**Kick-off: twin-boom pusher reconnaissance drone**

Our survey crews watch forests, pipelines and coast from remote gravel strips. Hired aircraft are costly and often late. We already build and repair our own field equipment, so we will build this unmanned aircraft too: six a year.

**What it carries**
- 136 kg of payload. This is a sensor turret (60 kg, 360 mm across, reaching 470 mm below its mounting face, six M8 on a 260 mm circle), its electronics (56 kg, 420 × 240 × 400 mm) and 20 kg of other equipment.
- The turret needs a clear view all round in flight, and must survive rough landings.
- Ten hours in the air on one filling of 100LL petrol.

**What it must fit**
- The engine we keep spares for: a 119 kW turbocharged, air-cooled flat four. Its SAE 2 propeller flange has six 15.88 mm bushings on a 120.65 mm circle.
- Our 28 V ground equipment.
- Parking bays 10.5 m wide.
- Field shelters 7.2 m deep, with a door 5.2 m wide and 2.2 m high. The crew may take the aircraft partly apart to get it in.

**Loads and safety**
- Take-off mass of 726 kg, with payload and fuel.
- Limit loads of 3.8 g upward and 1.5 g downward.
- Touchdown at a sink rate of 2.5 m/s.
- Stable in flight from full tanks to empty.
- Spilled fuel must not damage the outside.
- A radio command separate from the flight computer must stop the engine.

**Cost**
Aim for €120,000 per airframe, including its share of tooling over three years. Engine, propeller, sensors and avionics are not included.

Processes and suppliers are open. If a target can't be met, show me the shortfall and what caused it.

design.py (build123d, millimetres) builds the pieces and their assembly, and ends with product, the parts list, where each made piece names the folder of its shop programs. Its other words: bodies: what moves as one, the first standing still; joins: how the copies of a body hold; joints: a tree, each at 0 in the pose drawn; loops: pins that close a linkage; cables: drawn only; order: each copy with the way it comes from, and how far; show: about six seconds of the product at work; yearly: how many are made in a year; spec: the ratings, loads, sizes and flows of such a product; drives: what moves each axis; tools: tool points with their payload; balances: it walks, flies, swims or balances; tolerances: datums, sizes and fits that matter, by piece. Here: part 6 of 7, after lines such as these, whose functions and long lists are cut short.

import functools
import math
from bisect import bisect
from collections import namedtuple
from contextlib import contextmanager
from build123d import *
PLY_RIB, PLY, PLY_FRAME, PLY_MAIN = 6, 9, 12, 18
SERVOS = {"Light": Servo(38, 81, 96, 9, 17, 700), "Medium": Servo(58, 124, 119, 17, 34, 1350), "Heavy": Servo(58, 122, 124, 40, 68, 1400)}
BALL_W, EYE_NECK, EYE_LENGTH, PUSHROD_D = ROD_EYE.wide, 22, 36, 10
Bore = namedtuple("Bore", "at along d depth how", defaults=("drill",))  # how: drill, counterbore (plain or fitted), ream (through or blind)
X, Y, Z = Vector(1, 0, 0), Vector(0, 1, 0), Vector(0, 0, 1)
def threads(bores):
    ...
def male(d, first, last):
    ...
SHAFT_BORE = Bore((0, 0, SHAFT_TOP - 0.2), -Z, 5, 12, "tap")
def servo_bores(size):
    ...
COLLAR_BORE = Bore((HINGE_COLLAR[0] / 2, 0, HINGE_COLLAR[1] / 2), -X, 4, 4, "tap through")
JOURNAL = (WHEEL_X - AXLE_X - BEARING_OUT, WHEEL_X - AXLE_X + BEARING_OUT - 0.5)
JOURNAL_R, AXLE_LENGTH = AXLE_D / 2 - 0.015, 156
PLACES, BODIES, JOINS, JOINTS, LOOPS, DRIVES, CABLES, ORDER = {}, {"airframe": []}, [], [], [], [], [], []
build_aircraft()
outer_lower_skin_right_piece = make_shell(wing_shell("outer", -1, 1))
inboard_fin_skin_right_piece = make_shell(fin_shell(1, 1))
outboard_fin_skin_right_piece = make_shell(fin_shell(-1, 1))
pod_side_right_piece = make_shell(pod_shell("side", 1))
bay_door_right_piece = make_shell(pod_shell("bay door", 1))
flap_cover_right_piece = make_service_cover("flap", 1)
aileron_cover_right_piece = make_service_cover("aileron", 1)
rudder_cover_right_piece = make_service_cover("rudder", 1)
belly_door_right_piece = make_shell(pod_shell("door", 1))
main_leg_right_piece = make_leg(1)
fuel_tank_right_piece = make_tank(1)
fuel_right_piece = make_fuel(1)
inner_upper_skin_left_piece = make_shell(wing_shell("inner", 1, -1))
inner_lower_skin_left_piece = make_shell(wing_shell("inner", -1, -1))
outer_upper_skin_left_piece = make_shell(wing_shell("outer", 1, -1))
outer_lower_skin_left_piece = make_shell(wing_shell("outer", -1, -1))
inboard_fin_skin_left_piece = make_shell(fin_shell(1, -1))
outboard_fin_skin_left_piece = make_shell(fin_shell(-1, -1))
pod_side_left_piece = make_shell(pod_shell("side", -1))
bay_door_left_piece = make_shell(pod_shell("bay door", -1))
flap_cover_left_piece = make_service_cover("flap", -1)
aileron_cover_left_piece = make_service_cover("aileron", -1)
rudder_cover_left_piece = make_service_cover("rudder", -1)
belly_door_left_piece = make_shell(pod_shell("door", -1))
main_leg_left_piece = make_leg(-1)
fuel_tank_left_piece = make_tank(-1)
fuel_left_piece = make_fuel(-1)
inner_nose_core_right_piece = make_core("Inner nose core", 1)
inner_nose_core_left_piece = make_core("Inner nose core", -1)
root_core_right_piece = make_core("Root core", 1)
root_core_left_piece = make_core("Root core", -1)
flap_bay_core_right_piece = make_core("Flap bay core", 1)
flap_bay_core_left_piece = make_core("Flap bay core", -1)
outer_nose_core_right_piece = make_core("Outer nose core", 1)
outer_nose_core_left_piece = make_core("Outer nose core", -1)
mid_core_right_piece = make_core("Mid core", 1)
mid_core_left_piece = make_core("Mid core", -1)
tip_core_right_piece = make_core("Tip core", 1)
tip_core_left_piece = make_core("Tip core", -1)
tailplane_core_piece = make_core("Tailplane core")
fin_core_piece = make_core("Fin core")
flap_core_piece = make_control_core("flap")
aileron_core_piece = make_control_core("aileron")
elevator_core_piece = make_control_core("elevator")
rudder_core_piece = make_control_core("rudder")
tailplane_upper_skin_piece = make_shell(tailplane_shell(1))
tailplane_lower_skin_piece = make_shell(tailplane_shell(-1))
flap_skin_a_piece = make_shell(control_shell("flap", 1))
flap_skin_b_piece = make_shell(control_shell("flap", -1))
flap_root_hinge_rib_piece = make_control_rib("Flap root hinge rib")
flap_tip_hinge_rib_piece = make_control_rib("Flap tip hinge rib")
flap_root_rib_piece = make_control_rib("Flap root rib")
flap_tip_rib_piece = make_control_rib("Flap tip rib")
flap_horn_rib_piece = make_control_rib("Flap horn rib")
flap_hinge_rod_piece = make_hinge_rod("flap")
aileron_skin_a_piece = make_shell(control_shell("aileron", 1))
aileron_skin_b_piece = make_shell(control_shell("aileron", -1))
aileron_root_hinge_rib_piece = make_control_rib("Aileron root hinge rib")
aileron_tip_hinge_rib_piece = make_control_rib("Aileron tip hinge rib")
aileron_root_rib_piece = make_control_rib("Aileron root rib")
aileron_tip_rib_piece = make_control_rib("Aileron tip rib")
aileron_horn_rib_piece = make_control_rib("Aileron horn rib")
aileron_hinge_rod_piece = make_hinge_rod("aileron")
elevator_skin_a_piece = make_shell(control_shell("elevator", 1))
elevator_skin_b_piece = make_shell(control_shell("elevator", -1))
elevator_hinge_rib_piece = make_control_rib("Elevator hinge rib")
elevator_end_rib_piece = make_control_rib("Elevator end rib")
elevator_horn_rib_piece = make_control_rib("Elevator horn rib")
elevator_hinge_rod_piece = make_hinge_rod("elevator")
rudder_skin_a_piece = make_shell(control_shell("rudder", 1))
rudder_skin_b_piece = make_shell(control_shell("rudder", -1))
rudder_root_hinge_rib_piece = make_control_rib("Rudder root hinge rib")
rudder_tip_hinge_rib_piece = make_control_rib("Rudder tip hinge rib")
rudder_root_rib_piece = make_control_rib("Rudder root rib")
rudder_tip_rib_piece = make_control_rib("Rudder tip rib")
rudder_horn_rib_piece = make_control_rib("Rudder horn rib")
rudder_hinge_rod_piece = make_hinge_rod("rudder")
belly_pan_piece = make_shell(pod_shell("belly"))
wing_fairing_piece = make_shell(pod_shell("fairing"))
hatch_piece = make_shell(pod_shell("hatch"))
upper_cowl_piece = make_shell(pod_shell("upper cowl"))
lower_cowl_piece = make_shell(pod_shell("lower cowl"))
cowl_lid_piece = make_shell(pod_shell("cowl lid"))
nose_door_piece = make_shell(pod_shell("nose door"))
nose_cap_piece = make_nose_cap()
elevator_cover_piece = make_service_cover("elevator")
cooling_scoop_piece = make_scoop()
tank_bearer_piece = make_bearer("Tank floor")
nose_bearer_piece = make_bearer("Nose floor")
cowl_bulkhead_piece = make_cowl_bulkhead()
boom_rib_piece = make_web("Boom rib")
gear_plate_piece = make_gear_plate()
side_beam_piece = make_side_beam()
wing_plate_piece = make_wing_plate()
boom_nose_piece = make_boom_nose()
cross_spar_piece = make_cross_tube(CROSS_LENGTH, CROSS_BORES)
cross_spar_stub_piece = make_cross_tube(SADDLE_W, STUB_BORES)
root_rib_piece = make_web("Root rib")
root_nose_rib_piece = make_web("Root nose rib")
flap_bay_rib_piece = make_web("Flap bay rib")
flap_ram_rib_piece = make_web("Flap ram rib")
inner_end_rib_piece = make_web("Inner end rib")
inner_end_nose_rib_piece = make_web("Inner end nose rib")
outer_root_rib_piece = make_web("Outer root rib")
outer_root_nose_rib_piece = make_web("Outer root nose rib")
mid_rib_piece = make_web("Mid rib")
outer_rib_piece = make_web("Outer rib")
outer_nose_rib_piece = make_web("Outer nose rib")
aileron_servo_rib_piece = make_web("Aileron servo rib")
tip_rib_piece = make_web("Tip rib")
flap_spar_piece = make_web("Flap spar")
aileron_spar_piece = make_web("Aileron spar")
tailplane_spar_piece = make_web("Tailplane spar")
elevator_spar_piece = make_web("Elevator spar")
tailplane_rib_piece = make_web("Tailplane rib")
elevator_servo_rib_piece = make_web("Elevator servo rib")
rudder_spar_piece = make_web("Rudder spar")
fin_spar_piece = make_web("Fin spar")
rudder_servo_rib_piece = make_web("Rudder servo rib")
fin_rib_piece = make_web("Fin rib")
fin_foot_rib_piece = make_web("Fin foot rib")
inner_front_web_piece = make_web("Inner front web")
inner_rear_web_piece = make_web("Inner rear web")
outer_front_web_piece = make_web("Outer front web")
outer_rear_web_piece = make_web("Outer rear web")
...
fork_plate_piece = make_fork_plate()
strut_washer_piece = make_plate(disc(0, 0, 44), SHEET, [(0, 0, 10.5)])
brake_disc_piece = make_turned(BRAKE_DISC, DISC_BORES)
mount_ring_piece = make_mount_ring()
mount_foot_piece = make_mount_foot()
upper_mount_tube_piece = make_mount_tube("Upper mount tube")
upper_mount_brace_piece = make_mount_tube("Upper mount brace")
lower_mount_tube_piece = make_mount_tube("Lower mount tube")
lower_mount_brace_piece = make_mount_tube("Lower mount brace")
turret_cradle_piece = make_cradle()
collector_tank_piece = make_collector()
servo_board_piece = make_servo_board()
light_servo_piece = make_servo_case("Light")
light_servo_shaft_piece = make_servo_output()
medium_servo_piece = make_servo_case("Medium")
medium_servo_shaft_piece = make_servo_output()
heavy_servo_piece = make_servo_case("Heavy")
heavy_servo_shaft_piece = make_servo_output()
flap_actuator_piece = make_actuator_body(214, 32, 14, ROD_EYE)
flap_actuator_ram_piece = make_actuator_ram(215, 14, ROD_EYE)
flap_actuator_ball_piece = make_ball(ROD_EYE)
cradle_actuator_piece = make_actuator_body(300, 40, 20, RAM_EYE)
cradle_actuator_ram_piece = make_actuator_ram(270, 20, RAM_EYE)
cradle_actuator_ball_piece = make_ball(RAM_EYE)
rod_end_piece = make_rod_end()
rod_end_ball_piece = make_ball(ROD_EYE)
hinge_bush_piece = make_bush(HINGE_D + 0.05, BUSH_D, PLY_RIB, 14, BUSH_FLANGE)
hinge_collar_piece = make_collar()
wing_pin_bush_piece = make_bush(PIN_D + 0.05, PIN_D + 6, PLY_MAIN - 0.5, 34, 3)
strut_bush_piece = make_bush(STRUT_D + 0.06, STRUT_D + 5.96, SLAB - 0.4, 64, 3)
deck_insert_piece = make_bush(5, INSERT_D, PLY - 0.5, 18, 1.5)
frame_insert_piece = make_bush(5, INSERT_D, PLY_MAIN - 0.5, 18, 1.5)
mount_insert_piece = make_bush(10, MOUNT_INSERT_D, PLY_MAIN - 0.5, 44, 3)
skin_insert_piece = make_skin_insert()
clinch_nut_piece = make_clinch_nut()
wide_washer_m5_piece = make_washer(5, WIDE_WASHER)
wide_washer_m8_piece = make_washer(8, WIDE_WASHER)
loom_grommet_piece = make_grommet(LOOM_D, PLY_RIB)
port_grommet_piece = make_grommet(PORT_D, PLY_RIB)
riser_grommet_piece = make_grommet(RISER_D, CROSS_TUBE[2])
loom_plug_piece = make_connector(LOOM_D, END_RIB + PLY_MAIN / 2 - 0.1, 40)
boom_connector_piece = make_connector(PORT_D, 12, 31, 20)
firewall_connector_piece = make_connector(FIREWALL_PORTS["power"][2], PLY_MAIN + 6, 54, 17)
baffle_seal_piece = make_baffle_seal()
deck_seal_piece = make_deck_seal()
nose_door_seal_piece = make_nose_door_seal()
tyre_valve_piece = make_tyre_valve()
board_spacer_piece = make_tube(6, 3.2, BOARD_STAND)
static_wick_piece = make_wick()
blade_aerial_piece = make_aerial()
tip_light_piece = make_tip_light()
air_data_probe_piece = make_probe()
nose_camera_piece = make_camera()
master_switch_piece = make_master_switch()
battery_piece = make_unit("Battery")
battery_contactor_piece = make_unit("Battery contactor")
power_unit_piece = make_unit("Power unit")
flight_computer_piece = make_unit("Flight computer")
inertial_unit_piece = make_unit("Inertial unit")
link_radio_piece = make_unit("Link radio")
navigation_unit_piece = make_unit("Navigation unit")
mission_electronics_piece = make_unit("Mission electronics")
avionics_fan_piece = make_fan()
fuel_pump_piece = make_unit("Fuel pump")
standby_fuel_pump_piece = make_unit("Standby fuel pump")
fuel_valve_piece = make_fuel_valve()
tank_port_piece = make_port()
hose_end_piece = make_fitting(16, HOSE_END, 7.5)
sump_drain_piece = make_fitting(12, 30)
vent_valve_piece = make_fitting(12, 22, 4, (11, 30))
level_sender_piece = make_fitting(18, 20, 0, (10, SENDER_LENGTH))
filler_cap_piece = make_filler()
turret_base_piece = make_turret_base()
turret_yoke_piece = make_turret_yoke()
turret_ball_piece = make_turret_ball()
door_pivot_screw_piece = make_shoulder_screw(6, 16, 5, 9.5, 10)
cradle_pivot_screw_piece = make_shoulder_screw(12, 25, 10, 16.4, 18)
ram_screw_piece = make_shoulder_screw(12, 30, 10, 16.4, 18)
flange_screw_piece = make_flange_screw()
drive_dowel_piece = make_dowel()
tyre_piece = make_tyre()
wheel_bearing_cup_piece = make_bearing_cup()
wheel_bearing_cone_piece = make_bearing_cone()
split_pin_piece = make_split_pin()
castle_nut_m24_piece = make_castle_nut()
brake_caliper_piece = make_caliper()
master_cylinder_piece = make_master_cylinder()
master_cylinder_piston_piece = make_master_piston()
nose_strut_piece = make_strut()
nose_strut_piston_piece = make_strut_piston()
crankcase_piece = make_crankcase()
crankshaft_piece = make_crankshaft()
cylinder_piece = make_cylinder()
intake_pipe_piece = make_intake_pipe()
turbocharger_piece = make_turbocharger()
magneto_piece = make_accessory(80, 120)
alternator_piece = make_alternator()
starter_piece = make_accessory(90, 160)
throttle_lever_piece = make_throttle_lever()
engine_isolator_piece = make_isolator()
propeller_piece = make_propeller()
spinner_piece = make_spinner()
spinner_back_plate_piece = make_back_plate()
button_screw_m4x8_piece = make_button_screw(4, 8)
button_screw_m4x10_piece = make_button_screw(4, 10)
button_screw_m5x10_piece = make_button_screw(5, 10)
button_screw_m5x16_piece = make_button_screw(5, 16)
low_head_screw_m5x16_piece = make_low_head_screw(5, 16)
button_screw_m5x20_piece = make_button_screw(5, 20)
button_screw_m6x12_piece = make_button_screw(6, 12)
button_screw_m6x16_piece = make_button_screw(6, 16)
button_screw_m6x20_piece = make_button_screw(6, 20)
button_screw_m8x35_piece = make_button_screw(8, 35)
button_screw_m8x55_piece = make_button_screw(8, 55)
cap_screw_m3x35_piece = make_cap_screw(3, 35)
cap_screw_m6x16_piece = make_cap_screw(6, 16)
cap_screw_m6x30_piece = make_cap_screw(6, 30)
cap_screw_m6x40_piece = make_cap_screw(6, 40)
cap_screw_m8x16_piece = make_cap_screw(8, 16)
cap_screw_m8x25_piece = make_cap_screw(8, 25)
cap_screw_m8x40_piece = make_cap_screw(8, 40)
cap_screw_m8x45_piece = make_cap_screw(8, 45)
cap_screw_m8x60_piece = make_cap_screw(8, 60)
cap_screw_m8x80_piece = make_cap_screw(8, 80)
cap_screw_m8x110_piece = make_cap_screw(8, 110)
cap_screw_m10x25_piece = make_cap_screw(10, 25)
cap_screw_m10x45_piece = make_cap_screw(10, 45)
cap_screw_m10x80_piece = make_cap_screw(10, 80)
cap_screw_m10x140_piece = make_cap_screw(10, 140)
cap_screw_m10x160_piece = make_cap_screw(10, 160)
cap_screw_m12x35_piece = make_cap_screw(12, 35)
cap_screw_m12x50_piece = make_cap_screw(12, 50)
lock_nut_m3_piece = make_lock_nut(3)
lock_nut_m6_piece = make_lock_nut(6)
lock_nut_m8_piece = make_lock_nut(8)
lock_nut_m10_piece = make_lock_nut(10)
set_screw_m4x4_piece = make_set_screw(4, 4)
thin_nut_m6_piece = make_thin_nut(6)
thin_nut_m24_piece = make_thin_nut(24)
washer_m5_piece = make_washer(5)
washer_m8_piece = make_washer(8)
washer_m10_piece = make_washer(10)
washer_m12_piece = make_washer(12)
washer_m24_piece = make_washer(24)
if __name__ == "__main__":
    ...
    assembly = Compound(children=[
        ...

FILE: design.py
        *[place * outer_lower_skin_right_piece for place in PLACES["Outer lower skin right"]],  # Outer lower skin right
        *[place * inboard_fin_skin_right_piece for place in PLACES["Inboard fin skin right"]],  # Inboard fin skin right
        *[place * outboard_fin_skin_right_piece for place in PLACES["Outboard fin skin right"]],  # Outboard fin skin right
        *[place * pod_side_right_piece for place in PLACES["Pod side right"]],  # Pod side right
        *[place * bay_door_right_piece for place in PLACES["Bay door right"]],  # Bay door right
        *[place * flap_cover_right_piece for place in PLACES["Flap cover right"]],  # Flap cover right
        *[place * aileron_cover_right_piece for place in PLACES["Aileron cover right"]],  # Aileron cover right
        *[place * rudder_cover_right_piece for place in PLACES["Rudder cover right"]],  # Rudder cover right
        *[place * belly_door_right_piece for place in PLACES["Belly door right"]],  # Belly door right
        *[place * main_leg_right_piece for place in PLACES["Main leg right"]],  # Main leg right
        *[place * fuel_tank_right_piece for place in PLACES["Fuel tank right"]],  # Fuel tank right
        *[place * fuel_right_piece for place in PLACES["Fuel right"]],  # Fuel right
        *[place * inner_upper_skin_left_piece for place in PLACES["Inner upper skin left"]],  # Inner upper skin left
        *[place * inner_lower_skin_left_piece for place in PLACES["Inner lower skin left"]],  # Inner lower skin left
        *[place * outer_upper_skin_left_piece for place in PLACES["Outer upper skin left"]],  # Outer upper skin left
        *[place * outer_lower_skin_left_piece for place in PLACES["Outer lower skin left"]],  # Outer lower skin left
        *[place * inboard_fin_skin_left_piece for place in PLACES["Inboard fin skin left"]],  # Inboard fin skin left
        *[place * outboard_fin_skin_left_piece for place in PLACES["Outboard fin skin left"]],  # Outboard fin skin left
        *[place * pod_side_left_piece for place in PLACES["Pod side left"]],  # Pod side left
        *[place * bay_door_left_piece for place in PLACES["Bay door left"]],  # Bay door left
        *[place * flap_cover_left_piece for place in PLACES["Flap cover left"]],  # Flap cover left
        *[place * aileron_cover_left_piece for place in PLACES["Aileron cover left"]],  # Aileron cover left
        *[place * rudder_cover_left_piece for place in PLACES["Rudder cover left"]],  # Rudder cover left
        *[place * belly_door_left_piece for place in PLACES["Belly door left"]],  # Belly door left
        *[place * main_leg_left_piece for place in PLACES["Main leg left"]],  # Main leg left
        *[place * fuel_tank_left_piece for place in PLACES["Fuel tank left"]],  # Fuel tank left
        *[place * fuel_left_piece for place in PLACES["Fuel left"]],  # Fuel left
        *[place * inner_nose_core_right_piece for place in PLACES["Inner nose core right"]],  # Inner nose core right
        *[place * inner_nose_core_left_piece for place in PLACES["Inner nose core left"]],  # Inner nose core left
        *[place * root_core_right_piece for place in PLACES["Root core right"]],  # Root core right
        *[place * root_core_left_piece for place in PLACES["Root core left"]],  # Root core left
        *[place * flap_bay_core_right_piece for place in PLACES["Flap bay core right"]],  # Flap bay core right
        *[place * flap_bay_core_left_piece for place in PLACES["Flap bay core left"]],  # Flap bay core left
        *[place * outer_nose_core_right_piece for place in PLACES["Outer nose core right"]],  # Outer nose core right
        *[place * outer_nose_core_left_piece for place in PLACES["Outer nose core left"]],  # Outer nose core left
        *[place * mid_core_right_piece for place in PLACES["Mid core right"]],  # Mid core right
        *[place * mid_core_left_piece for place in PLACES["Mid core left"]],  # Mid core left
        *[place * tip_core_right_piece for place in PLACES["Tip core right"]],  # Tip core right
        *[place * tip_core_left_piece for place in PLACES["Tip core left"]],  # Tip core left
        *[place * tailplane_core_piece for place in PLACES["Tailplane core"]],  # Tailplane core
        *[place * fin_core_piece for place in PLACES["Fin core"]],  # Fin core
        *[place * flap_core_piece for place in PLACES["Flap core"]],  # Flap core
        *[place * aileron_core_piece for place in PLACES["Aileron core"]],  # Aileron core
        *[place * elevator_core_piece for place in PLACES["Elevator core"]],  # Elevator core
        *[place * rudder_core_piece for place in PLACES["Rudder core"]],  # Rudder core
        *[place * tailplane_upper_skin_piece for place in PLACES["Tailplane upper skin"]],  # Tailplane upper skin
        *[place * tailplane_lower_skin_piece for place in PLACES["Tailplane lower skin"]],  # Tailplane lower skin
        *[place * flap_skin_a_piece for place in PLACES["Flap skin A"]],  # Flap skin A
        *[place * flap_skin_b_piece for place in PLACES["Flap skin B"]],  # Flap skin B
        *[place * flap_root_hinge_rib_piece for place in PLACES["Flap root hinge rib"]],  # Flap root hinge rib
        *[place * flap_tip_hinge_rib_piece for place in PLACES["Flap tip hinge rib"]],  # Flap tip hinge rib
        *[place * flap_root_rib_piece for place in PLACES["Flap root rib"]],  # Flap root rib
        *[place * flap_tip_rib_piece for place in PLACES["Flap tip rib"]],  # Flap tip rib
        *[place * flap_horn_rib_piece for place in PLACES["Flap horn rib"]],  # Flap horn rib
        *[place * flap_hinge_rod_piece for place in PLACES["Flap hinge rod"]],  # Flap hinge rod
        *[place * aileron_skin_a_piece for place in PLACES["Aileron skin A"]],  # Aileron skin A
        *[place * aileron_skin_b_piece for place in PLACES["Aileron skin B"]],  # Aileron skin B
        *[place * aileron_root_hinge_rib_piece for place in PLACES["Aileron root hinge rib"]],  # Aileron root hinge rib
        *[place * aileron_tip_hinge_rib_piece for place in PLACES["Aileron tip hinge rib"]],  # Aileron tip hinge rib
        *[place * aileron_root_rib_piece for place in PLACES["Aileron root rib"]],  # Aileron root rib
        *[place * aileron_tip_rib_piece for place in PLACES["Aileron tip rib"]],  # Aileron tip rib
        *[place * aileron_horn_rib_piece for place in PLACES["Aileron horn rib"]],  # Aileron horn rib
        *[place * aileron_hinge_rod_piece for place in PLACES["Aileron hinge rod"]],  # Aileron hinge rod
        *[place * elevator_skin_a_piece for place in PLACES["Elevator skin A"]],  # Elevator skin A
        *[place * elevator_skin_b_piece for place in PLACES["Elevator skin B"]],  # Elevator skin B
        *[place * elevator_hinge_rib_piece for place in PLACES["Elevator hinge rib"]],  # Elevator hinge rib
        *[place * elevator_end_rib_piece for place in PLACES["Elevator end rib"]],  # Elevator end rib
        *[place * elevator_horn_rib_piece for place in PLACES["Elevator horn rib"]],  # Elevator horn rib
        *[place * elevator_hinge_rod_piece for place in PLACES["Elevator hinge rod"]],  # Elevator hinge rod

        *[place * rudder_skin_a_piece for place in PLACES["Rudder skin A"]],  # Rudder skin A
        *[place * rudder_skin_b_piece for place in PLACES["Rudder skin B"]],  # Rudder skin B
        *[place * rudder_root_hinge_rib_piece for place in PLACES["Rudder root hinge rib"]],  # Rudder root hinge rib
        *[place * rudder_tip_hinge_rib_piece for place in PLACES["Rudder tip hinge rib"]],  # Rudder tip hinge rib
        *[place * rudder_root_rib_piece for place in PLACES["Rudder root rib"]],  # Rudder root rib
        *[place * rudder_tip_rib_piece for place in PLACES["Rudder tip rib"]],  # Rudder tip rib
        *[place * rudder_horn_rib_piece for place in PLACES["Rudder horn rib"]],  # Rudder horn rib
        *[place * rudder_hinge_rod_piece for place in PLACES["Rudder hinge rod"]],  # Rudder hinge rod
        *[place * belly_pan_piece for place in PLACES["Belly pan"]],  # Belly pan
        *[place * wing_fairing_piece for place in PLACES["Wing fairing"]],  # Wing fairing
        *[place * hatch_piece for place in PLACES["Hatch"]],  # Hatch
        *[place * upper_cowl_piece for place in PLACES["Upper cowl"]],  # Upper cowl
        *[place * lower_cowl_piece for place in PLACES["Lower cowl"]],  # Lower cowl
        *[place * cowl_lid_piece for place in PLACES["Cowl lid"]],  # Cowl lid
        *[place * nose_door_piece for place in PLACES["Nose door"]],  # Nose door
        *[place * nose_cap_piece for place in PLACES["Nose cap"]],  # Nose cap
        *[place * elevator_cover_piece for place in PLACES["Elevator cover"]],  # Elevator cover
        *[place * cooling_scoop_piece for place in PLACES["Cooling scoop"]],  # Cooling scoop
        *[place * tank_bearer_piece for place in PLACES["Tank bearer"]],  # Tank bearer
        *[place * nose_bearer_piece for place in PLACES["Nose bearer"]],  # Nose bearer
        *[place * cowl_bulkhead_piece for place in PLACES["Cowl bulkhead"]],  # Cowl bulkhead
        *[place * boom_rib_piece for place in PLACES["Boom rib"]],  # Boom rib
        *[place * gear_plate_piece for place in PLACES["Gear plate"]],  # Gear plate
        *[place * side_beam_piece for place in PLACES["Side beam"]],  # Side beam
        *[place * wing_plate_piece for place in PLACES["Wing plate"]],  # Wing plate
        *[place * boom_nose_piece for place in PLACES["Boom nose"]],  # Boom nose
        *[place * cross_spar_piece for place in PLACES["Cross spar"]],  # Cross spar
        *[place * cross_spar_stub_piece for place in PLACES["Cross spar stub"]],  # Cross spar stub
        *[place * root_rib_piece for place in PLACES["Root rib"]],  # Root rib
        *[place * root_nose_rib_piece for place in PLACES["Root nose rib"]],  # Root nose rib
        *[place * flap_bay_rib_piece for place in PLACES["Flap bay rib"]],  # Flap bay rib
        *[place * flap_ram_rib_piece for place in PLACES["Flap ram rib"]],  # Flap ram rib
        *[place * inner_end_rib_piece for place in PLACES["Inner end rib"]],  # Inner end rib
        *[place * inner_end_nose_rib_piece for place in PLACES["Inner end nose rib"]],  # Inner end nose rib
        *[place * outer_root_rib_piece for place in PLACES["Outer root rib"]],  # Outer root rib
        *[place * outer_root_nose_rib_piece for place in PLACES["Outer root nose rib"]],  # Outer root nose rib
        *[place * mid_rib_piece for place in PLACES["Mid rib"]],  # Mid rib
        *[place * outer_rib_piece for place in PLACES["Outer rib"]],  # Outer rib
        *[place * outer_nose_rib_piece for place in PLACES["Outer nose rib"]],  # Outer nose rib
        *[place * aileron_servo_rib_piece for place in PLACES["Aileron servo rib"]],  # Aileron servo rib
        *[place * tip_rib_piece for place in PLACES["Tip rib"]],  # Tip rib
        *[place * flap_spar_piece for place in PLACES["Flap spar"]],  # Flap spar
        *[place * aileron_spar_piece for place in PLACES["Aileron spar"]],  # Aileron spar
        *[place * tailplane_spar_piece for place in PLACES["Tailplane spar"]],  # Tailplane spar
        *[place * elevator_spar_piece for place in PLACES["Elevator spar"]],  # Elevator spar
        *[place * tailplane_rib_piece for place in PLACES["Tailplane rib"]],  # Tailplane rib
        *[place * elevator_servo_rib_piece for place in PLACES["Elevator servo rib"]],  # Elevator servo rib
        *[place * rudder_spar_piece for place in PLACES["Rudder spar"]],  # Rudder spar
        *[place * fin_spar_piece for place in PLACES["Fin spar"]],  # Fin spar
        *[place * rudder_servo_rib_piece for place in PLACES["Rudder servo rib"]],  # Rudder servo rib
        *[place * fin_rib_piece for place in PLACES["Fin rib"]],  # Fin rib
        *[place * fin_foot_rib_piece for place in PLACES["Fin foot rib"]],  # Fin foot rib
        *[place * inner_front_web_piece for place in PLACES["Inner front web"]],  # Inner front web
        *[place * inner_rear_web_piece for place in PLACES["Inner rear web"]],  # Inner rear web
        *[place * outer_front_web_piece for place in PLACES["Outer front web"]],  # Outer front web
        *[place * outer_rear_web_piece for place in PLACES["Outer rear web"]],  # Outer rear web
        *[place * tailplane_end_rib_piece for place in PLACES["Tailplane end rib"]],  # Tailplane end rib
        *[place * firewall_piece for place in PLACES["Firewall"]],  # Firewall
        *[place * wing_frame_piece for place in PLACES["Wing frame"]],  # Wing frame
        *[place * tank_frame_piece for place in PLACES["Tank frame"]],  # Tank frame
        *[place * bay_frame_piece for place in PLACES["Bay frame"]],  # Bay frame
        *[place * nose_frame_piece for place in PLACES["Nose frame"]],  # Nose frame
        *[place * battery_frame_piece for place in PLACES["Battery frame"]],  # Battery frame
        *[place * rear_door_frame_piece for place in PLACES["Rear door frame"]],  # Rear door frame
        *[place * front_door_frame_piece for place in PLACES["Front door frame"]],  # Front door frame
        *[place * heat_shield_piece for place in PLACES["Heat shield"]],  # Heat shield
        *[place * upper_longeron_piece for place in PLACES["Upper longeron"]],  # Upper longeron
        *[place * lower_longeron_piece for place in PLACES["Lower longeron"]],  # Lower longeron
        *[place * equipment_shelf_piece for place in PLACES["Equipment shelf"]],  # Equipment shelf
        *[place * tank_floor_piece for place in PLACES["Tank floor"]],  # Tank floor
        *[place * side_shelf_right_piece for place in PLACES["Side shelf right"]],  # Side shelf right
        *[place * side_shelf_left_piece for place in PLACES["Side shelf left"]],  # Side shelf left
        *[place * payload_floor_piece for place in PLACES["Payload floor"]],  # Payload floor
        *[place * steering_shelf_piece for place in PLACES["Steering shelf"]],  # Steering shelf
        *[place * nose_floor_piece for place in PLACES["Nose floor"]],  # Nose floor
        *[place * rear_hatch_tab_piece for place in PLACES["Rear hatch tab"]],  # Rear hatch tab
        *[place * side_hatch_tab_piece for place in PLACES["Side hatch tab"]],  # Side hatch tab
        *[place * top_hatch_tab_piece for place in PLACES["Top hatch tab"]],  # Top hatch tab
        *[place * front_hatch_tab_piece for place in PLACES["Front hatch tab"]],  # Front hatch tab
        *[place * crown_hatch_tab_piece for place in PLACES["Crown hatch tab"]],  # Crown hatch tab
        *[place * upper_firewall_tab_piece for place in PLACES["Upper firewall tab"]],  # Upper firewall tab
        *[place * middle_firewall_tab_piece for place in PLACES["Middle firewall tab"]],  # Middle firewall tab
        *[place * chine_firewall_tab_piece for place in PLACES["Chine firewall tab"]],  # Chine firewall tab
        *[place * lower_firewall_tab_piece for place in PLACES["Lower firewall tab"]],  # Lower firewall tab
        *[place * front_cowl_tab_piece for place in PLACES["Front cowl tab"]],  # Front cowl tab
        *[place * rear_cowl_tab_piece for place in PLACES["Rear cowl tab"]],  # Rear cowl tab
        *[place * front_sill_tab_piece for place in PLACES["Front sill tab"]],  # Front sill tab
        *[place * middle_sill_tab_piece for place in PLACES["Middle sill tab"]],  # Middle sill tab
        *[place * rear_sill_tab_piece for place in PLACES["Rear sill tab"]],  # Rear sill tab
        *[place * front_lid_tab_piece for place in PLACES["Front lid tab"]],  # Front lid tab
        *[place * side_lid_tab_piece for place in PLACES["Side lid tab"]],  # Side lid tab
        *[place * rear_lid_tab_piece for place in PLACES["Rear lid tab"]],  # Rear lid tab
        *[place * upper_rear_door_tab_piece for place in PLACES["Upper rear door tab"]],  # Upper rear door tab
        *[place * middle_rear_door_tab_piece for place in PLACES["Middle rear door tab"]],  # Middle rear door tab
        *[place * lower_rear_door_tab_piece for place in PLACES["Lower rear door tab"]],  # Lower rear door tab
        *[place * upper_front_door_tab_piece for place in PLACES["Upper front door tab"]],  # Upper front door tab
        *[place * middle_front_door_tab_piece for place in PLACES["Middle front door tab"]],  # Middle front door tab
        *[place * lower_front_door_tab_piece for place in PLACES["Lower front door tab"]],  # Lower front door tab
        *[place * upper_rear_nose_tab_piece for place in PLACES["Upper rear nose tab"]],  # Upper rear nose tab
        *[place * lower_rear_nose_tab_piece for place in PLACES["Lower rear nose tab"]],  # Lower rear nose tab
        *[place * upper_front_nose_tab_piece for place in PLACES["Upper front nose tab"]],  # Upper front nose tab
        *[place * lower_front_nose_tab_piece for place in PLACES["Lower front nose tab"]],  # Lower front nose tab
        *[place * upper_spar_doubler_piece for place in PLACES["Upper spar doubler"]],  # Upper spar doubler
        *[place * lower_spar_doubler_piece for place in PLACES["Lower spar doubler"]],  # Lower spar doubler
        *[place * inner_spar_cap_piece for place in PLACES["Inner spar cap"]],  # Inner spar cap
        *[place * outer_spar_cap_piece for place in PLACES["Outer spar cap"]],  # Outer spar cap
        *[place * wing_block_piece for place in PLACES["Wing block"]],  # Wing block
        *[place * rear_wing_block_piece for place in PLACES["Rear wing block"]],  # Rear wing block
        *[place * gear_beam_piece for place in PLACES["Gear beam"]],  # Gear beam
        *[place * mount_tie_piece for place in PLACES["Mount tie"]],  # Mount tie
        *[place * clamp_cap_piece for place in PLACES["Clamp cap"]],  # Clamp cap
        *[place * fork_crown_piece for place in PLACES["Fork crown"]],  # Fork crown
        *[place * boom_piece for place in PLACES["Boom"]],  # Boom
        *[place * tailplane_sleeve_piece for place in PLACES["Tailplane sleeve"]],  # Tailplane sleeve
        *[place * axle_spacer_piece for place in PLACES["Axle spacer"]],  # Axle spacer
        *[place * bearing_spacer_piece for place in PLACES["Bearing spacer"]],  # Bearing spacer
        *[place * wing_sleeve_piece for place in PLACES["Wing sleeve"]],  # Wing sleeve
        *[place * cradle_shaft_piece for place in PLACES["Cradle shaft"]],  # Cradle shaft
        *[place * pushrod_117_piece for place in PLACES["Pushrod 117"]],  # Pushrod 117
        *[place * pushrod_200_piece for place in PLACES["Pushrod 200"]],  # Pushrod 200
        *[place * pushrod_246_piece for place in PLACES["Pushrod 246"]],  # Pushrod 246
        *[place * hinge_bracket_piece for place in PLACES["Hinge bracket"]],  # Hinge bracket
        *[place * cradle_post_piece for place in PLACES["Cradle post"]],  # Cradle post
        *[place * spar_tongue_piece for place in PLACES["Spar tongue"]],  # Spar tongue
        *[place * boom_saddle_piece for place in PLACES["Boom saddle"]],  # Boom saddle
        *[place * strut_block_piece for place in PLACES["Strut block"]],  # Strut block
        *[place * wing_pin_piece for place in PLACES["Wing pin"]],  # Wing pin
        *[place * boom_plug_piece for place in PLACES["Boom plug"]],  # Boom plug
        *[place * main_axle_piece for place in PLACES["Main axle"]],  # Main axle
        *[place * nose_axle_piece for place in PLACES["Nose axle"]],  # Nose axle
        *[place * wheel_half_piece for place in PLACES["Wheel half"]],  # Wheel half
        *[place * propeller_extension_piece for place in PLACES["Propeller extension"]],  # Propeller extension
        *[place * servo_arm_piece for place in PLACES["Servo arm"]],  # Servo arm
        *[place * steering_arm_piece for place in PLACES["Steering arm"]],  # Steering arm
        *[place * door_driving_arm_piece for place in PLACES["Door driving arm"]],  # Door driving arm
        *[place * door_idle_arm_piece for place in PLACES["Door idle arm"]],  # Door idle arm
        *[place * keel_plate_piece for place in PLACES["Keel plate"]],  # Keel plate
        *[place * backing_plate_piece for place in PLACES["Backing plate"]],  # Backing plate
        *[place * cooling_deck_piece for place in PLACES["Cooling deck"]],  # Cooling deck
        *[place * caliper_plate_piece for place in PLACES["Caliper plate"]],  # Caliper plate
        *[place * throttle_plate_piece for place in PLACES["Throttle plate"]],  # Throttle plate
        *[place * baffle_piece for place in PLACES["Baffle"]],  # Baffle
        *[place * tank_strap_piece for place in PLACES["Tank strap"]],  # Tank strap
        *[place * fork_plate_piece for place in PLACES["Fork plate"]],  # Fork plate
        *[place * strut_washer_piece for place in PLACES["Strut washer"]],  # Strut washer
        *[place * brake_disc_piece for place in PLACES["Brake disc"]],  # Brake disc
        *[place * mount_ring_piece for place in PLACES["Mount ring"]],  # Mount ring
        *[place * mount_foot_piece for place in PLACES["Mount foot"]],  # Mount foot
        *[place * upper_mount_tube_piece for place in PLACES["Upper mount tube"]],  # Upper mount tube
        *[place * upper_mount_brace_piece for place in PLACES["Upper mount brace"]],  # Upper mount brace
        *[place * lower_mount_tube_piece for place in PLACES["Lower mount tube"]],  # Lower mount tube
        *[place * lower_mount_brace_piece for place in PLACES["Lower mount brace"]],  # Lower mount brace
        *[place * turret_cradle_piece for place in PLACES["Turret cradle"]],  # Turret cradle
        *[place * collector_tank_piece for place in PLACES["Collector tank"]],  # Collector tank
        *[place * servo_board_piece for place in PLACES["Servo board"]],  # Servo board
        *[place * light_servo_piece for place in PLACES["Light servo"]],  # Light servo
        *[place * light_servo_shaft_piece for place in PLACES["Light servo shaft"]],  # Light servo shaft
        *[place * medium_servo_piece for place in PLACES["Medium servo"]],  # Medium servo
        *[place * medium_servo_shaft_piece for place in PLACES["Medium servo shaft"]],  # Medium servo shaft
        *[place * heavy_servo_piece for place in PLACES["Heavy servo"]],  # Heavy servo
        *[place * heavy_servo_shaft_piece for place in PLACES["Heavy servo shaft"]],  # Heavy servo shaft
        *[place * flap_actuator_piece for place in PLACES["Flap actuator"]],  # Flap actuator
        *[place * flap_actuator_ram_piece for place in PLACES["Flap actuator ram"]],  # Flap actuator ram
        *[place * flap_actuator_ball_piece for place in PLACES["Flap actuator ball"]],  # Flap actuator ball
        *[place * cradle_actuator_piece for place in PLACES["Cradle actuator"]],  # Cradle actuator
        *[place * cradle_actuator_ram_piece for place in PLACES["Cradle actuator ram"]],  # Cradle actuator ram
        *[place * cradle_actuator_ball_piece for place in PLACES["Cradle actuator ball"]],  # Cradle actuator ball
        *[place * rod_end_piece for place in PLACES["Rod end"]],  # Rod end
        *[place * rod_end_ball_piece for place in PLACES["Rod end ball"]],  # Rod end ball
        *[place * hinge_bush_piece for place in PLACES["Hinge bush"]],  # Hinge bush
        *[place * hinge_collar_piece for place in PLACES["Hinge collar"]],  # Hinge collar
        *[place * wing_pin_bush_piece for place in PLACES["Wing pin bush"]],  # Wing pin bush
        *[place * strut_bush_piece for place in PLACES["Strut bush"]],  # Strut bush
        *[place * deck_insert_piece for place in PLACES["Deck insert"]],  # Deck insert
        *[place * frame_insert_piece for place in PLACES["Frame insert"]],  # Frame insert
        *[place * mount_insert_piece for place in PLACES["Mount insert"]],  # Mount insert
        *[place * skin_insert_piece for place in PLACES["Skin insert"]],  # Skin insert
        *[place * clinch_nut_piece for place in PLACES["Clinch nut"]],  # Clinch nut
        *[place * wide_washer_m5_piece for place in PLACES["Wide washer M5"]],  # Wide washer M5
        *[place * wide_washer_m8_piece for place in PLACES["Wide washer M8"]],  # Wide washer M8
        *[place * loom_grommet_piece for place in PLACES["Loom grommet"]],  # Loom grommet
        *[place * port_grommet_piece for place in PLACES["Port grommet"]],  # Port grommet
        *[place * riser_grommet_piece for place in PLACES["Riser grommet"]],  # Riser grommet
        *[place * loom_plug_piece for place in PLACES["Loom plug"]],  # Loom plug
        *[place * boom_connector_piece for place in PLACES["Boom connector"]],  # Boom connector
        *[place * firewall_connector_piece for place in PLACES["Firewall connector"]],  # Firewall connector
        *[place * baffle_seal_piece for place in PLACES["Baffle seal"]],  # Baffle seal
        *[place * deck_seal_piece for place in PLACES["Deck seal"]],  # Deck seal
        *[place * nose_door_seal_piece for place in PLACES["Nose door seal"]],  # Nose door seal
        *[place * tyre_valve_piece for place in PLACES["Tyre valve"]],  # Tyre valve
        *[place * board_spacer_piece for place in PLACES["Board spacer"]],  # Board spacer
        *[place * static_wick_piece for place in PLACES["Static wick"]],  # Static wick
        *[place * blade_aerial_piece for place in PLACES["Blade aerial"]],  # Blade aerial
        *[place * tip_light_piece for place in PLACES["Tip light"]],  # Tip light
        *[place * air_data_probe_piece for place in PLACES["Air data probe"]],  # Air data probe
        *[place * nose_camera_piece for place in PLACES["Nose camera"]],  # Nose camera
        *[place * master_switch_piece for place in PLACES["Master switch"]],  # Master switch
        *[place * battery_piece for place in PLACES["Battery"]],  # Battery
        *[place * battery_contactor_piece for place in PLACES["Battery contactor"]],  # Battery contactor
        *[place * power_unit_piece for place in PLACES["Power unit"]],  # Power unit
        *[place * flight_computer_piece for place in PLACES["Flight computer"]],  # Flight computer
        *[place * inertial_unit_piece for place in PLACES["Inertial unit"]],  # Inertial unit
        *[place * link_radio_piece for place in PLACES["Link radio"]],  # Link radio
        *[place * navigation_unit_piece for place in PLACES["Navigation unit"]],  # Navigation unit
        *[place * mission_electronics_piece for place in PLACES["Mission electronics"]],  # Mission electronics
        *[place * avionics_fan_piece for place in PLACES["Avionics fan"]],  # Avionics fan
        *[place * fuel_pump_piece for place in PLACES["Fuel pump"]],  # Fuel pump
        *[place * standby_fuel_pump_piece for place in PLACES["Standby fuel pump"]],  # Standby fuel pump
        *[place * fuel_valve_piece for place in PLACES["Fuel valve"]],  # Fuel valve
        *[place * tank_port_piece for place in PLACES["Tank port"]],  # Tank port
        *[place * hose_end_piece for place in PLACES["Hose end"]],  # Hose end
        *[place * sump_drain_piece for place in PLACES["Sump drain"]],  # Sump drain
        *[place * vent_valve_piece for place in PLACES["Vent valve"]],  # Vent valve
        *[place * level_sender_piece for place in PLACES["Level sender"]],  # Level sender
        *[place * filler_cap_piece for place in PLACES["Filler cap"]],  # Filler cap
        *[place * turret_base_piece for place in PLACES["Turret base"]],  # Turret base
        *[place * turret_yoke_piece for place in PLACES["Turret yoke"]],  # Turret yoke
        *[place * turret_ball_piece for place in PLACES["Turret ball"]],  # Turret ball
        *[place * door_pivot_screw_piece for place in PLACES["Door pivot screw"]],  # Door pivot screw
        *[place * cradle_pivot_screw_piece for place in PLACES["Cradle pivot screw"]],  # Cradle pivot screw
        *[place * ram_screw_piece for place in PLACES["Ram screw"]],  # Ram screw
        *[place * flange_screw_piece for place in PLACES["Flange screw"]],  # Flange screw
        *[place * drive_dowel_piece for place in PLACES["Drive dowel"]],  # Drive dowel
        *[place * tyre_piece for place in PLACES["Tyre"]],  # Tyre
        *[place * wheel_bearing_cup_piece for place in PLACES["Wheel bearing cup"]],  # Wheel bearing cup
        *[place * wheel_bearing_cone_piece for place in PLACES["Wheel bearing cone"]],  # Wheel bearing cone
        *[place * split_pin_piece for place in PLACES["Split pin"]],  # Split pin
        *[place * castle_nut_m24_piece for place in PLACES["Castle nut M24"]],  # Castle nut M24
        *[place * brake_caliper_piece for place in PLACES["Brake caliper"]],  # Brake caliper
        *[place * master_cylinder_piece for place in PLACES["Master cylinder"]],  # Master cylinder
        *[place * master_cylinder_piston_piece for place in PLACES["Master cylinder piston"]],  # Master cylinder piston
        *[place * nose_strut_piece for place in PLACES["Nose strut"]],  # Nose strut
        *[place * nose_strut_piston_piece for place in PLACES["Nose strut piston"]],  # Nose strut piston
        *[place * crankcase_piece for place in PLACES["Crankcase"]],  # Crankcase
        *[place * crankshaft_piece for place in PLACES["Crankshaft"]],  # Crankshaft
        *[place * cylinder_piece for place in PLACES["Cylinder"]],  # Cylinder
        *[place * intake_pipe_piece for place in PLACES["Intake pipe"]],  # Intake pipe
        *[place * turbocharger_piece for place in PLACES["Turbocharger"]],  # Turbocharger
        *[place * magneto_piece for place in PLACES["Magneto"]],  # Magneto
        *[place * alternator_piece for place in PLACES["Alternator"]],  # Alternator
        *[place * starter_piece for place in PLACES["Starter"]],  # Starter
        *[place * throttle_lever_piece for place in PLACES["Throttle lever"]],  # Throttle lever
        *[place * engine_isolator_piece for place in PLACES["Engine isolator"]],  # Engine isolator
        *[place * propeller_piece for place in PLACES["Propeller"]],  # Propeller
        *[place * spinner_piece for place in PLACES["Spinner"]],  # Spinner
        *[place * spinner_back_plate_piece for place in PLACES["Spinner back plate"]],  # Spinner back plate
        *[place * button_screw_m4x8_piece for place in PLACES["Button screw M4x8"]],  # Button screw M4x8
        *[place * button_screw_m4x10_piece for place in PLACES["Button screw M4x10"]],  # Button screw M4x10
        *[place * button_screw_m5x10_piece for place in PLACES["Button screw M5x10"]],  # Button screw M5x10
        *[place * button_screw_m5x16_piece for place in PLACES["Button screw M5x16"]],  # Button screw M5x16
        *[place * low_head_screw_m5x16_piece for place in PLACES["Low head screw M5x16"]],  # Low head screw M5x16
        *[place * button_screw_m5x20_piece for place in PLACES["Button screw M5x20"]],  # Button screw M5x20
        *[place * button_screw_m6x12_piece for place in PLACES["Button screw M6x12"]],  # Button screw M6x12
        *[place * button_screw_m6x16_piece for place in PLACES["Button screw M6x16"]],  # Button screw M6x16
        *[place * button_screw_m6x20_piece for place in PLACES["Button screw M6x20"]],  # Button screw M6x20
        *[place * button_screw_m8x35_piece for place in PLACES["Button screw M8x35"]],  # Button screw M8x35
        *[place * button_screw_m8x55_piece for place in PLACES["Button screw M8x55"]],  # Button screw M8x55
        *[place * cap_screw_m3x35_piece for place in PLACES["Cap screw M3x35"]],  # Cap screw M3x35
        *[place * cap_screw_m6x16_piece for place in PLACES["Cap screw M6x16"]],  # Cap screw M6x16
        *[place * cap_screw_m6x30_piece for place in PLACES["Cap screw M6x30"]],  # Cap screw M6x30
        *[place * cap_screw_m6x40_piece for place in PLACES["Cap screw M6x40"]],  # Cap screw M6x40
        *[place * cap_screw_m8x16_piece for place in PLACES["Cap screw M8x16"]],  # Cap screw M8x16
        *[place * cap_screw_m8x25_piece for place in PLACES["Cap screw M8x25"]],  # Cap screw M8x25
        *[place * cap_screw_m8x40_piece for place in PLACES["Cap screw M8x40"]],  # Cap screw M8x40
        *[place * cap_screw_m8x45_piece for place in PLACES["Cap screw M8x45"]],  # Cap screw M8x45
        *[place * cap_screw_m8x60_piece for place in PLACES["Cap screw M8x60"]],  # Cap screw M8x60
        *[place * cap_screw_m8x80_piece for place in PLACES["Cap screw M8x80"]],  # Cap screw M8x80
        *[place * cap_screw_m8x110_piece for place in PLACES["Cap screw M8x110"]],  # Cap screw M8x110
        *[place * cap_screw_m10x25_piece for place in PLACES["Cap screw M10x25"]],  # Cap screw M10x25
        *[place * cap_screw_m10x45_piece for place in PLACES["Cap screw M10x45"]],  # Cap screw M10x45
        *[place * cap_screw_m10x80_piece for place in PLACES["Cap screw M10x80"]],  # Cap screw M10x80
        *[place * cap_screw_m10x140_piece for place in PLACES["Cap screw M10x140"]],  # Cap screw M10x140
        *[place * cap_screw_m10x160_piece for place in PLACES["Cap screw M10x160"]],  # Cap screw M10x160
        *[place * cap_screw_m12x35_piece for place in PLACES["Cap screw M12x35"]],  # Cap screw M12x35
        *[place * cap_screw_m12x50_piece for place in PLACES["Cap screw M12x50"]],  # Cap screw M12x50
        *[place * lock_nut_m3_piece for place in PLACES["Lock nut M3"]],  # Lock nut M3
        *[place * lock_nut_m6_piece for place in PLACES["Lock nut M6"]],  # Lock nut M6
        *[place * lock_nut_m8_piece for place in PLACES["Lock nut M8"]],  # Lock nut M8
        *[place * lock_nut_m10_piece for place in PLACES["Lock nut M10"]],  # Lock nut M10
        *[place * set_screw_m4x4_piece for place in PLACES["Set screw M4x4"]],  # Set screw M4x4
        *[place * thin_nut_m6_piece for place in PLACES["Thin nut M6"]],  # Thin nut M6
        *[place * thin_nut_m24_piece for place in PLACES["Thin nut M24"]],  # Thin nut M24
        *[place * washer_m5_piece for place in PLACES["Washer M5"]],  # Washer M5
        *[place * washer_m8_piece for place in PLACES["Washer M8"]],  # Washer M8
        *[place * washer_m10_piece for place in PLACES["Washer M10"]],  # Washer M10
        *[place * washer_m12_piece for place in PLACES["Washer M12"]],  # Washer M12
        *[place * washer_m24_piece for place in PLACES["Washer M24"]],  # Washer M24
    ])

ALU, ALU_HARD, ALU_SOFT = "aluminium 6061-T6", "aluminium 7075-T6", "aluminium 5052-H32"
STEEL, ALLOY, STAINLESS = "structural steel S355", "alloy steel 42CrMo4", "stainless steel 304"
SKIN, BOARD_STOCK, TANK_STOCK, PRINTED = "PC", "plywood", "PA6", "PA12"
COWL_STOCK = "PPSU"
WET_SKIN = "PPSU"
ENGINE = "air-cooled turbocharged flat-four piston engine Lycoming TIO-320, 119 kW, with automatic mixture control, 28 V 100 A alternator and 24 V starter motor"
FOAM = "two-part polyurethane pouring resin, which rises to a rigid closed-cell foam of 32 kg/m3"
TURRET = "stabilised pan and tilt sensor turret 360 with torque motors and slip ring, 28 V 300 W"


def made(name, material, finish, **words):
    return {name: {"folder": name.lower().replace(" ", "_"), "material": material, "finish": finish, **words}}


def bought(what, finish, grams, **words):
    return {"bought": what, "finish": finish, "grams": grams, **words}


product = {
    "name": "Twin-boom pusher reconnaissance drone",
    "yearly": 6,
    "pieces": {
        **made("Inner upper skin right", WET_SKIN, "white plastic"),
        **made("Inner lower skin right", WET_SKIN, "white plastic"),
        **made("Outer upper skin right", SKIN, "white paint"),
        **made("Outer lower skin right", SKIN, "white paint"),
        **made("Inboard fin skin right", SKIN, "white paint"),
        **made("Outboard fin skin right", SKIN, "white paint"),
        **made("Pod side right", WET_SKIN, "white plastic"),
        **made("Bay door right", WET_SKIN, "white plastic"),
        **made("Flap cover right", PRINTED, "white paint"),
        **made("Aileron cover right", PRINTED, "white paint"),
        **made("Rudder cover right", PRINTED, "white paint"),
        **made("Belly door right", SKIN, "white paint"),
        **made("Main leg right", ALLOY, "white paint"),
        **made("Fuel tank right", TANK_STOCK, "white plastic"),
        "Fuel right": bought("aviation petrol 100LL, 80 litres", "#9fc4e8 plastic", 57600),
        **made("Inner upper skin left", WET_SKIN, "white plastic"),
        **made("Inner lower skin left", WET_SKIN, "white plastic"),
        **made("Outer upper skin left", SKIN, "white paint"),
        **made("Outer lower skin left", SKIN, "white paint"),
        **made("Inboard fin skin left", SKIN, "white paint"),
        **made("Outboard fin skin left", SKIN, "white paint"),
        **made("Pod side left", WET_SKIN, "white plastic"),
        **made("Bay door left", WET_SKIN, "white plastic"),
        **made("Flap cover left", PRINTED, "white paint"),
        **made("Aileron cover left", PRINTED, "white paint"),
        **made("Rudder cover left", PRINTED, "white paint"),
        **made("Belly door left", SKIN, "white paint"),
        **made("Main leg left", ALLOY, "white paint"),
        **made("Fuel tank left", TANK_STOCK, "white plastic"),
        "Fuel left": bought("aviation petrol 100LL, 80 litres", "#9fc4e8 plastic", 57600),
        "Inner nose core right": bought(FOAM, "#d8cf9a plastic", 1700, material="foam"),
        "Inner nose core left": bought(FOAM, "#d8cf9a plastic", 1700, material="foam"),
        "Root core right": bought(FOAM, "#d8cf9a plastic", 620, material="foam"),
        "Root core left": bought(FOAM, "#d8cf9a plastic", 620, material="foam"),
        "Flap bay core right": bought(FOAM, "#d8cf9a plastic", 1290, material="foam"),
        "Flap bay core left": bought(FOAM, "#d8cf9a plastic", 1290, material="foam"),
        "Outer nose core right": bought(FOAM, "#d8cf9a plastic", 1140, material="foam"),
        "Outer nose core left": bought(FOAM, "#d8cf9a plastic", 1140, material="foam"),
        "Mid core right": bought(FOAM, "#d8cf9a plastic", 690, material="foam"),
        "Mid core left": bought(FOAM, "#d8cf9a plastic", 690, material="foam"),
        "Tip core right": bought(FOAM, "#d8cf9a plastic", 400, material="foam"),
        "Tip core left": bought(FOAM, "#d8cf9a plastic", 400, material="foam"),
        "Tailplane core": bought(FOAM, "#d8cf9a plastic", 850, material="foam"),
        "Fin core": bought(FOAM, "#d8cf9a plastic", 270, material="foam"),

        "Flap core": bought(FOAM, "#d8cf9a plastic", 430, material="foam"),
        "Aileron core": bought(FOAM, "#d8cf9a plastic", 430, material="foam"),
        "Elevator core": bought(FOAM, "#d8cf9a plastic", 350, material="foam"),
        "Rudder core": bought(FOAM, "#d8cf9a plastic", 190, material="foam"),
        **made("Tailplane upper skin", SKIN, "white paint"),
        **made("Tailplane lower skin", SKIN, "white paint"),
        **made("Flap skin A", SKIN, "white paint"),
        **made("Flap skin B", SKIN, "white paint"),
        **made("Flap root hinge rib", BOARD_STOCK, "plywood"),
        **made("Flap tip hinge rib", BOARD_STOCK, "plywood"),
        **made("Flap root rib", BOARD_STOCK, "plywood"),
        **made("Flap tip rib", BOARD_STOCK, "plywood"),
        **made("Flap horn rib", ALU, "aluminium"),
        **made("Flap hinge rod", STAINLESS, "stainless steel"),
        **made("Aileron skin A", SKIN, "white paint"),
        **made("Aileron skin B", SKIN, "white paint"),
        **made("Aileron root hinge rib", BOARD_STOCK, "plywood"),
        **made("Aileron tip hinge rib", BOARD_STOCK, "plywood"),
        **made("Aileron root rib", BOARD_STOCK, "plywood"),
        **made("Aileron tip rib", BOARD_STOCK, "plywood"),
        **made("Aileron horn rib", ALU, "aluminium"),
        **made("Aileron hinge rod", STAINLESS, "stainless steel"),
        **made("Elevator skin A", SKIN, "white paint"),
        **made("Elevator skin B", SKIN, "white paint"),
        **made("Elevator hinge rib", BOARD_STOCK, "plywood"),
        **made("Elevator end rib", BOARD_STOCK, "plywood"),
        **made("Elevator horn rib", ALU, "aluminium"),
        **made("Elevator hinge rod", STAINLESS, "stainless steel"),
        **made("Rudder skin A", SKIN, "white paint"),
        **made("Rudder skin B", SKIN, "white paint"),
        **made("Rudder root hinge rib", BOARD_STOCK, "plywood"),
        **made("Rudder tip hinge rib", BOARD_STOCK, "plywood"),
        **made("Rudder root rib", BOARD_STOCK, "plywood"),
        **made("Rudder tip rib", BOARD_STOCK, "plywood"),
        **made("Rudder horn rib", ALU, "aluminium"),
        **made("Rudder hinge rod", STAINLESS, "stainless steel"),
        **made("Belly pan", WET_SKIN, "white plastic"),
        **made("Wing fairing", WET_SKIN, "white plastic"),
        **made("Hatch", WET_SKIN, "white plastic"),
        **made("Upper cowl", COWL_STOCK, "white plastic"),
        **made("Lower cowl", COWL_STOCK, "white plastic"),
        **made("Cowl lid", COWL_STOCK, "white plastic"),
        **made("Nose door", WET_SKIN, "white plastic"),
        **made("Nose cap", PRINTED, "white paint"),
        **made("Elevator cover", PRINTED, "white paint"),
        **made("Cooling scoop", PRINTED, "white paint"),
        **made("Tank bearer", BOARD_STOCK, "plywood"),
        **made("Nose bearer", BOARD_STOCK, "plywood"),
        **made("Cowl bulkhead", ALU, "aluminium"),
        **made("Boom rib", ALU, "aluminium"),
        **made("Gear plate", ALU_HARD, "aluminium"),
        **made("Side beam", ALU, "aluminium"),
        **made("Wing plate", ALU_HARD, "aluminium"),
        **made("Boom nose", PRINTED, "white paint"),
        **made("Cross spar", ALU, "aluminium"),
        **made("Cross spar stub", ALU, "aluminium"),
        **made("Root rib", BOARD_STOCK, "plywood"),
        **made("Root nose rib", BOARD_STOCK, "plywood"),
        **made("Flap bay rib", BOARD_STOCK, "plywood"),
        **made("Flap ram rib", BOARD_STOCK, "plywood"),
        **made("Inner end rib", BOARD_STOCK, "plywood"),
        **made("Inner end nose rib", BOARD_STOCK, "plywood"),
        **made("Outer root rib", BOARD_STOCK, "plywood"),
        **made("Outer root nose rib", BOARD_STOCK, "plywood"),
        **made("Mid rib", BOARD_STOCK, "plywood"),
        **made("Outer rib", BOARD_STOCK, "plywood"),
        **made("Outer nose rib", BOARD_STOCK, "plywood"),
        **made("Aileron servo rib", BOARD_STOCK, "plywood"),
        **made("Tip rib", BOARD_STOCK, "plywood"),
        **made("Flap spar", BOARD_STOCK, "plywood"),
        **made("Aileron spar", BOARD_STOCK, "plywood"),
        **made("Tailplane spar", ALU_HARD, "aluminium"),
        **made("Elevator spar", ALU_HARD, "aluminium"),
        **made("Tailplane rib", BOARD_STOCK, "plywood"),
        **made("Elevator servo rib", BOARD_STOCK, "plywood"),
        **made("Rudder spar", BOARD_STOCK, "plywood"),
        **made("Fin spar", ALU, "white paint"),
        **made("Rudder servo rib", BOARD_STOCK, "plywood"),
        **made("Fin rib", BOARD_STOCK, "plywood"),
        **made("Fin foot rib", BOARD_STOCK, "plywood"),
        **made("Inner front web", ALU_HARD, "aluminium"),
        **made("Inner rear web", ALU_HARD, "aluminium"),
        **made("Outer front web", ALU, "aluminium"),
        **made("Outer rear web", ALU, "aluminium"),
        **made("Tailplane end rib", ALU, "aluminium"),
        **made("Firewall", BOARD_STOCK, "plywood"),
        **made("Wing frame", BOARD_STOCK, "plywood"),
        **made("Tank frame", BOARD_STOCK, "plywood"),
        **made("Bay frame", BOARD_STOCK, "plywood"),
        **made("Nose frame", BOARD_STOCK, "plywood"),
        **made("Battery frame", BOARD_STOCK, "plywood"),
        **made("Rear door frame", BOARD_STOCK, "plywood"),
        **made("Front door frame", BOARD_STOCK, "plywood"),
        **made("Heat shield", STAINLESS, "stainless steel"),
        **made("Upper longeron", BOARD_STOCK, "plywood"),
        **made("Lower longeron", BOARD_STOCK, "plywood"),
        **made("Equipment shelf", BOARD_STOCK, "plywood"),
        **made("Tank floor", BOARD_STOCK, "plywood"),
        **made("Side shelf right", BOARD_STOCK, "plywood"),
        **made("Side shelf left", BOARD_STOCK, "plywood"),
        **made("Payload floor", BOARD_STOCK, "plywood"),
        **made("Steering shelf", BOARD_STOCK, "plywood"),
        **made("Nose floor", BOARD_STOCK, "plywood"),
        **made("Rear hatch tab", ALU_SOFT, "aluminium"),
        **made("Side hatch tab", ALU_SOFT, "aluminium"),
        **made("Top hatch tab", ALU_SOFT, "aluminium"),
        **made("Front hatch tab", ALU_SOFT, "aluminium"),
        **made("Crown hatch tab", ALU_SOFT, "aluminium"),
        **made("Upper firewall tab", ALU_SOFT, "aluminium"),
        **made("Middle firewall tab", ALU_SOFT, "aluminium"),
        **made("Chine firewall tab", ALU_SOFT, "aluminium"),
        **made("Lower firewall tab", ALU_SOFT, "aluminium"),
        **made("Front cowl tab", ALU_SOFT, "aluminium"),
        **made("Rear cowl tab", ALU_SOFT, "aluminium"),
        **made("Front sill tab", ALU_SOFT, "aluminium"),
        **made("Middle sill tab", ALU_SOFT, "aluminium"),
        **made("Rear sill tab", ALU_SOFT, "aluminium"),
        **made("Front lid tab", ALU_SOFT, "aluminium"),
        **made("Side lid tab", ALU_SOFT, "aluminium"),
        **made("Rear lid tab", ALU_SOFT, "aluminium"),
        **made("Upper rear door tab", ALU_SOFT, "aluminium"),
        **made("Middle rear door tab", ALU_SOFT, "aluminium"),
        **made("Lower rear door tab", ALU_SOFT, "aluminium"),
        **made("Upper front door tab", ALU_SOFT, "aluminium"),
        **made("Middle front door tab", ALU_SOFT, "aluminium"),
        **made("Lower front door tab", ALU_SOFT, "aluminium"),
        **made("Upper rear nose tab", ALU_SOFT, "aluminium"),
        **made("Lower rear nose tab", ALU_SOFT, "aluminium"),
        **made("Upper front nose tab", ALU_SOFT, "aluminium"),
        **made("Lower front nose tab", ALU_SOFT, "aluminium"),
        **made("Upper spar doubler", ALU_HARD, "#9aa86a paint"),
        **made("Lower spar doubler", ALU_HARD, "#9aa86a paint"),
        **made("Inner spar cap", ALU_HARD, "#9aa86a paint"),
        **made("Outer spar cap", ALU_HARD, "aluminium"),
        **made("Wing block", ALU_HARD, "aluminium"),
        **made("Rear wing block", ALU, "aluminium"),
        **made("Gear beam", ALU_HARD, "aluminium"),
        **made("Mount tie", ALU_HARD, "aluminium"),
        **made("Clamp cap", ALU_HARD, "aluminium"),
        **made("Fork crown", ALU_HARD, "aluminium"),
        **made("Boom", ALU, "white paint"),
        **made("Tailplane sleeve", ALU, "aluminium"),
        **made("Axle spacer", ALU, "aluminium"),
        **made("Bearing spacer", STEEL, "zinc steel"),
        **made("Wing sleeve", ALU_HARD, "aluminium"),
        **made("Cradle shaft", ALU_HARD, "aluminium"),
        **made("Pushrod 117", ALU, "aluminium"),
        **made("Pushrod 200", ALU, "aluminium"),
        **made("Pushrod 246", ALU, "aluminium"),
        **made("Hinge bracket", ALU_HARD, "aluminium"),
        **made("Cradle post", ALU_HARD, "aluminium"),
        **made("Spar tongue", ALU_HARD, "aluminium"),
        **made("Boom saddle", ALU_HARD, "aluminium"),
        **made("Strut block", ALU_HARD, "aluminium"),
        **made("Wing pin", ALLOY, "zinc steel"),
        **made("Boom plug", ALU, "aluminium"),
        **made("Main axle", ALLOY, "zinc steel", threads=male(24, (0, 0, JOURNAL[1] + 3.15), (0, 0, AXLE_LENGTH))),
        **made("Nose axle", ALU_HARD, "aluminium"),
        **made("Wheel half", ALU, "aluminium"),
        **made("Propeller extension", ALU_HARD, "aluminium"),
        **made("Servo arm", ALU_HARD, "aluminium"),
        **made("Steering arm", ALU_HARD, "aluminium"),
        **made("Door driving arm", ALU, "aluminium"),
        **made("Door idle arm", ALU, "aluminium"),
        **made("Keel plate", ALU, "aluminium"),
        **made("Backing plate", ALU, "aluminium"),
        **made("Cooling deck", ALU, "aluminium"),
        **made("Caliper plate", ALU, "aluminium"),
        **made("Throttle plate", ALU, "aluminium"),
        **made("Baffle", ALU, "aluminium"),
        **made("Tank strap", ALU_HARD, "aluminium"),
        **made("Fork plate", ALU_HARD, "dark grey paint"),
        **made("Strut washer", STEEL, "zinc steel"),
        **made("Brake disc", STEEL, "steel"),
        **made("Mount ring", STEEL, "grey paint"),
        **made("Mount foot", STEEL, "grey paint"),
        **made("Upper mount tube", STEEL, "grey paint"),
        **made("Upper mount brace", STEEL, "grey paint"),
        **made("Lower mount tube", STEEL, "grey paint"),
        **made("Lower mount brace", STEEL, "grey paint"),
        **made("Turret cradle", ALU_SOFT, "aluminium"),
        **made("Collector tank", TANK_STOCK, "white plastic"),
        **made("Servo board", "FR4", "green plastic"),
        "Light servo": bought("brushless rotary servo 28 V 3 A, 9 N m", "black paint", SERVOS["Light"].grams - 60, threads=threads(servo_bores("Light"))),
        "Light servo shaft": bought("brushless rotary servo 28 V 3 A, 9 N m", "steel", 60, threads=threads([SHAFT_BORE])),
        "Medium servo": bought("brushless rotary servo 28 V 4 A, 17 N m", "black paint", SERVOS["Medium"].grams - 60, threads=threads(servo_bores("Medium"))),
        "Medium servo shaft": bought("brushless rotary servo 28 V 4 A, 17 N m", "steel", 60, threads=threads([SHAFT_BORE])),
        "Heavy servo": bought("brushless rotary servo 28 V 6 A, 40 N m", "black paint", SERVOS["Heavy"].grams - 60, threads=threads(servo_bores("Heavy"))),
        "Heavy servo shaft": bought("brushless rotary servo 28 V 6 A, 40 N m", "steel", 60, threads=threads([SHAFT_BORE])),
        "Flap actuator": bought("linear actuator 28 V 3 A, 1.3 kN, with brake and limit switches", "grey paint", 1750),
        "Flap actuator ram": bought("linear actuator 28 V 3 A, 1.3 kN, with brake and limit switches", "chrome", 250),
        "Flap actuator ball": bought("linear actuator 28 V 3 A, 1.3 kN, with brake and limit switches", "steel", 5),
        "Cradle actuator": bought("linear actuator 28 V 6 A, 4.5 kN, holding 12 kN, 185 stroke, with brake and limit switches", "grey paint", 3400),
        "Cradle actuator ram": bought("linear actuator 28 V 6 A, 4.5 kN, holding 12 kN, 185 stroke, with brake and limit switches", "chrome", 600),
        "Cradle actuator ball": bought("linear actuator 28 V 6 A, 4.5 kN, holding 12 kN, 185 stroke, with brake and limit switches", "steel", 28),
        "Rod end": bought("rod end M6 male", "zinc steel", 14, threads=male(6, (12, 0, 0), (EYE_LENGTH, 0, 0))),
        "Rod end ball": bought("rod end M6 male", "steel", 5),
        "Hinge bush": bought("flanged bronze bush 6 x 10 x 8", "bronze", 4),
        "Hinge collar": bought("set collar DIN 705 A 6", "stainless steel", 5, threads=threads([COLLAR_BORE])),
        "Wing pin bush": bought("flanged bronze bush 19 x 25 x 20", "bronze", 45),
        "Strut bush": bought("flanged bronze bush 50 x 56 x 28", "bronze", 140),
        "Deck insert": bought("potted panel insert M5 x 9", "stainless steel", 5, threads=threads([Bore((0, 0, 1.5), -Z, 5, PLY + 1, "tap")])),
        "Frame insert": bought("potted panel insert M5 x 18", "stainless steel", 8, threads=threads([Bore((0, 0, 1.5), -Z, 5, PLY_MAIN + 1, "tap")])),
        "Mount insert": bought("potted panel insert M10 x 18", "stainless steel", 58, threads=threads([Bore((0, 0, 3), -Z, 10, PLY_MAIN + 2.5, "tap")])),
        "Skin insert": bought("bonded insert M4 with nylon lock", "aluminium", 2, threads=threads([Bore((0, 0, 5), -Z, 4, 6.8, "tap")])),
        "Clinch nut": {"bought": "CLINCH M4"},
        "Wide washer M5": bought("large washer ISO 7093 for M5", "zinc steel", 1.4),
        "Wide washer M8": bought("large washer ISO 7093 for M8", "zinc steel", 6),
        "Loom grommet": bought("neoprene grommet for a 32 hole", "black rubber", 4, material="rubber CR"),
        "Port grommet": bought("neoprene grommet for a 24 hole", "black rubber", 3, material="rubber CR"),
        "Riser grommet": bought("neoprene grommet for a 60 hole", "black rubber", 7, material="rubber CR"),
        "Loom plug": bought("keyed blind-mate loom connector 28 V 13 A with coaxial contact, for a 32 hole", "dark grey plastic", 35),
        "Boom connector": bought("keyed bayonet connector 28 V 13 A with its plug, for a 24 hole", "aluminium", 40),
        "Firewall connector": bought("fireproof sealed bulkhead connector with its plugs, for a 44 hole", "stainless steel", 190),
        "Baffle seal": bought("neoprene baffle seal strip 3 x 32, trimmed to the cowl", "black rubber", 160, material="rubber CR"),
        "Deck seal": bought("neoprene baffle seal strip 6 x 50, trimmed to the cowl", "black rubber", 130, material="rubber CR"),
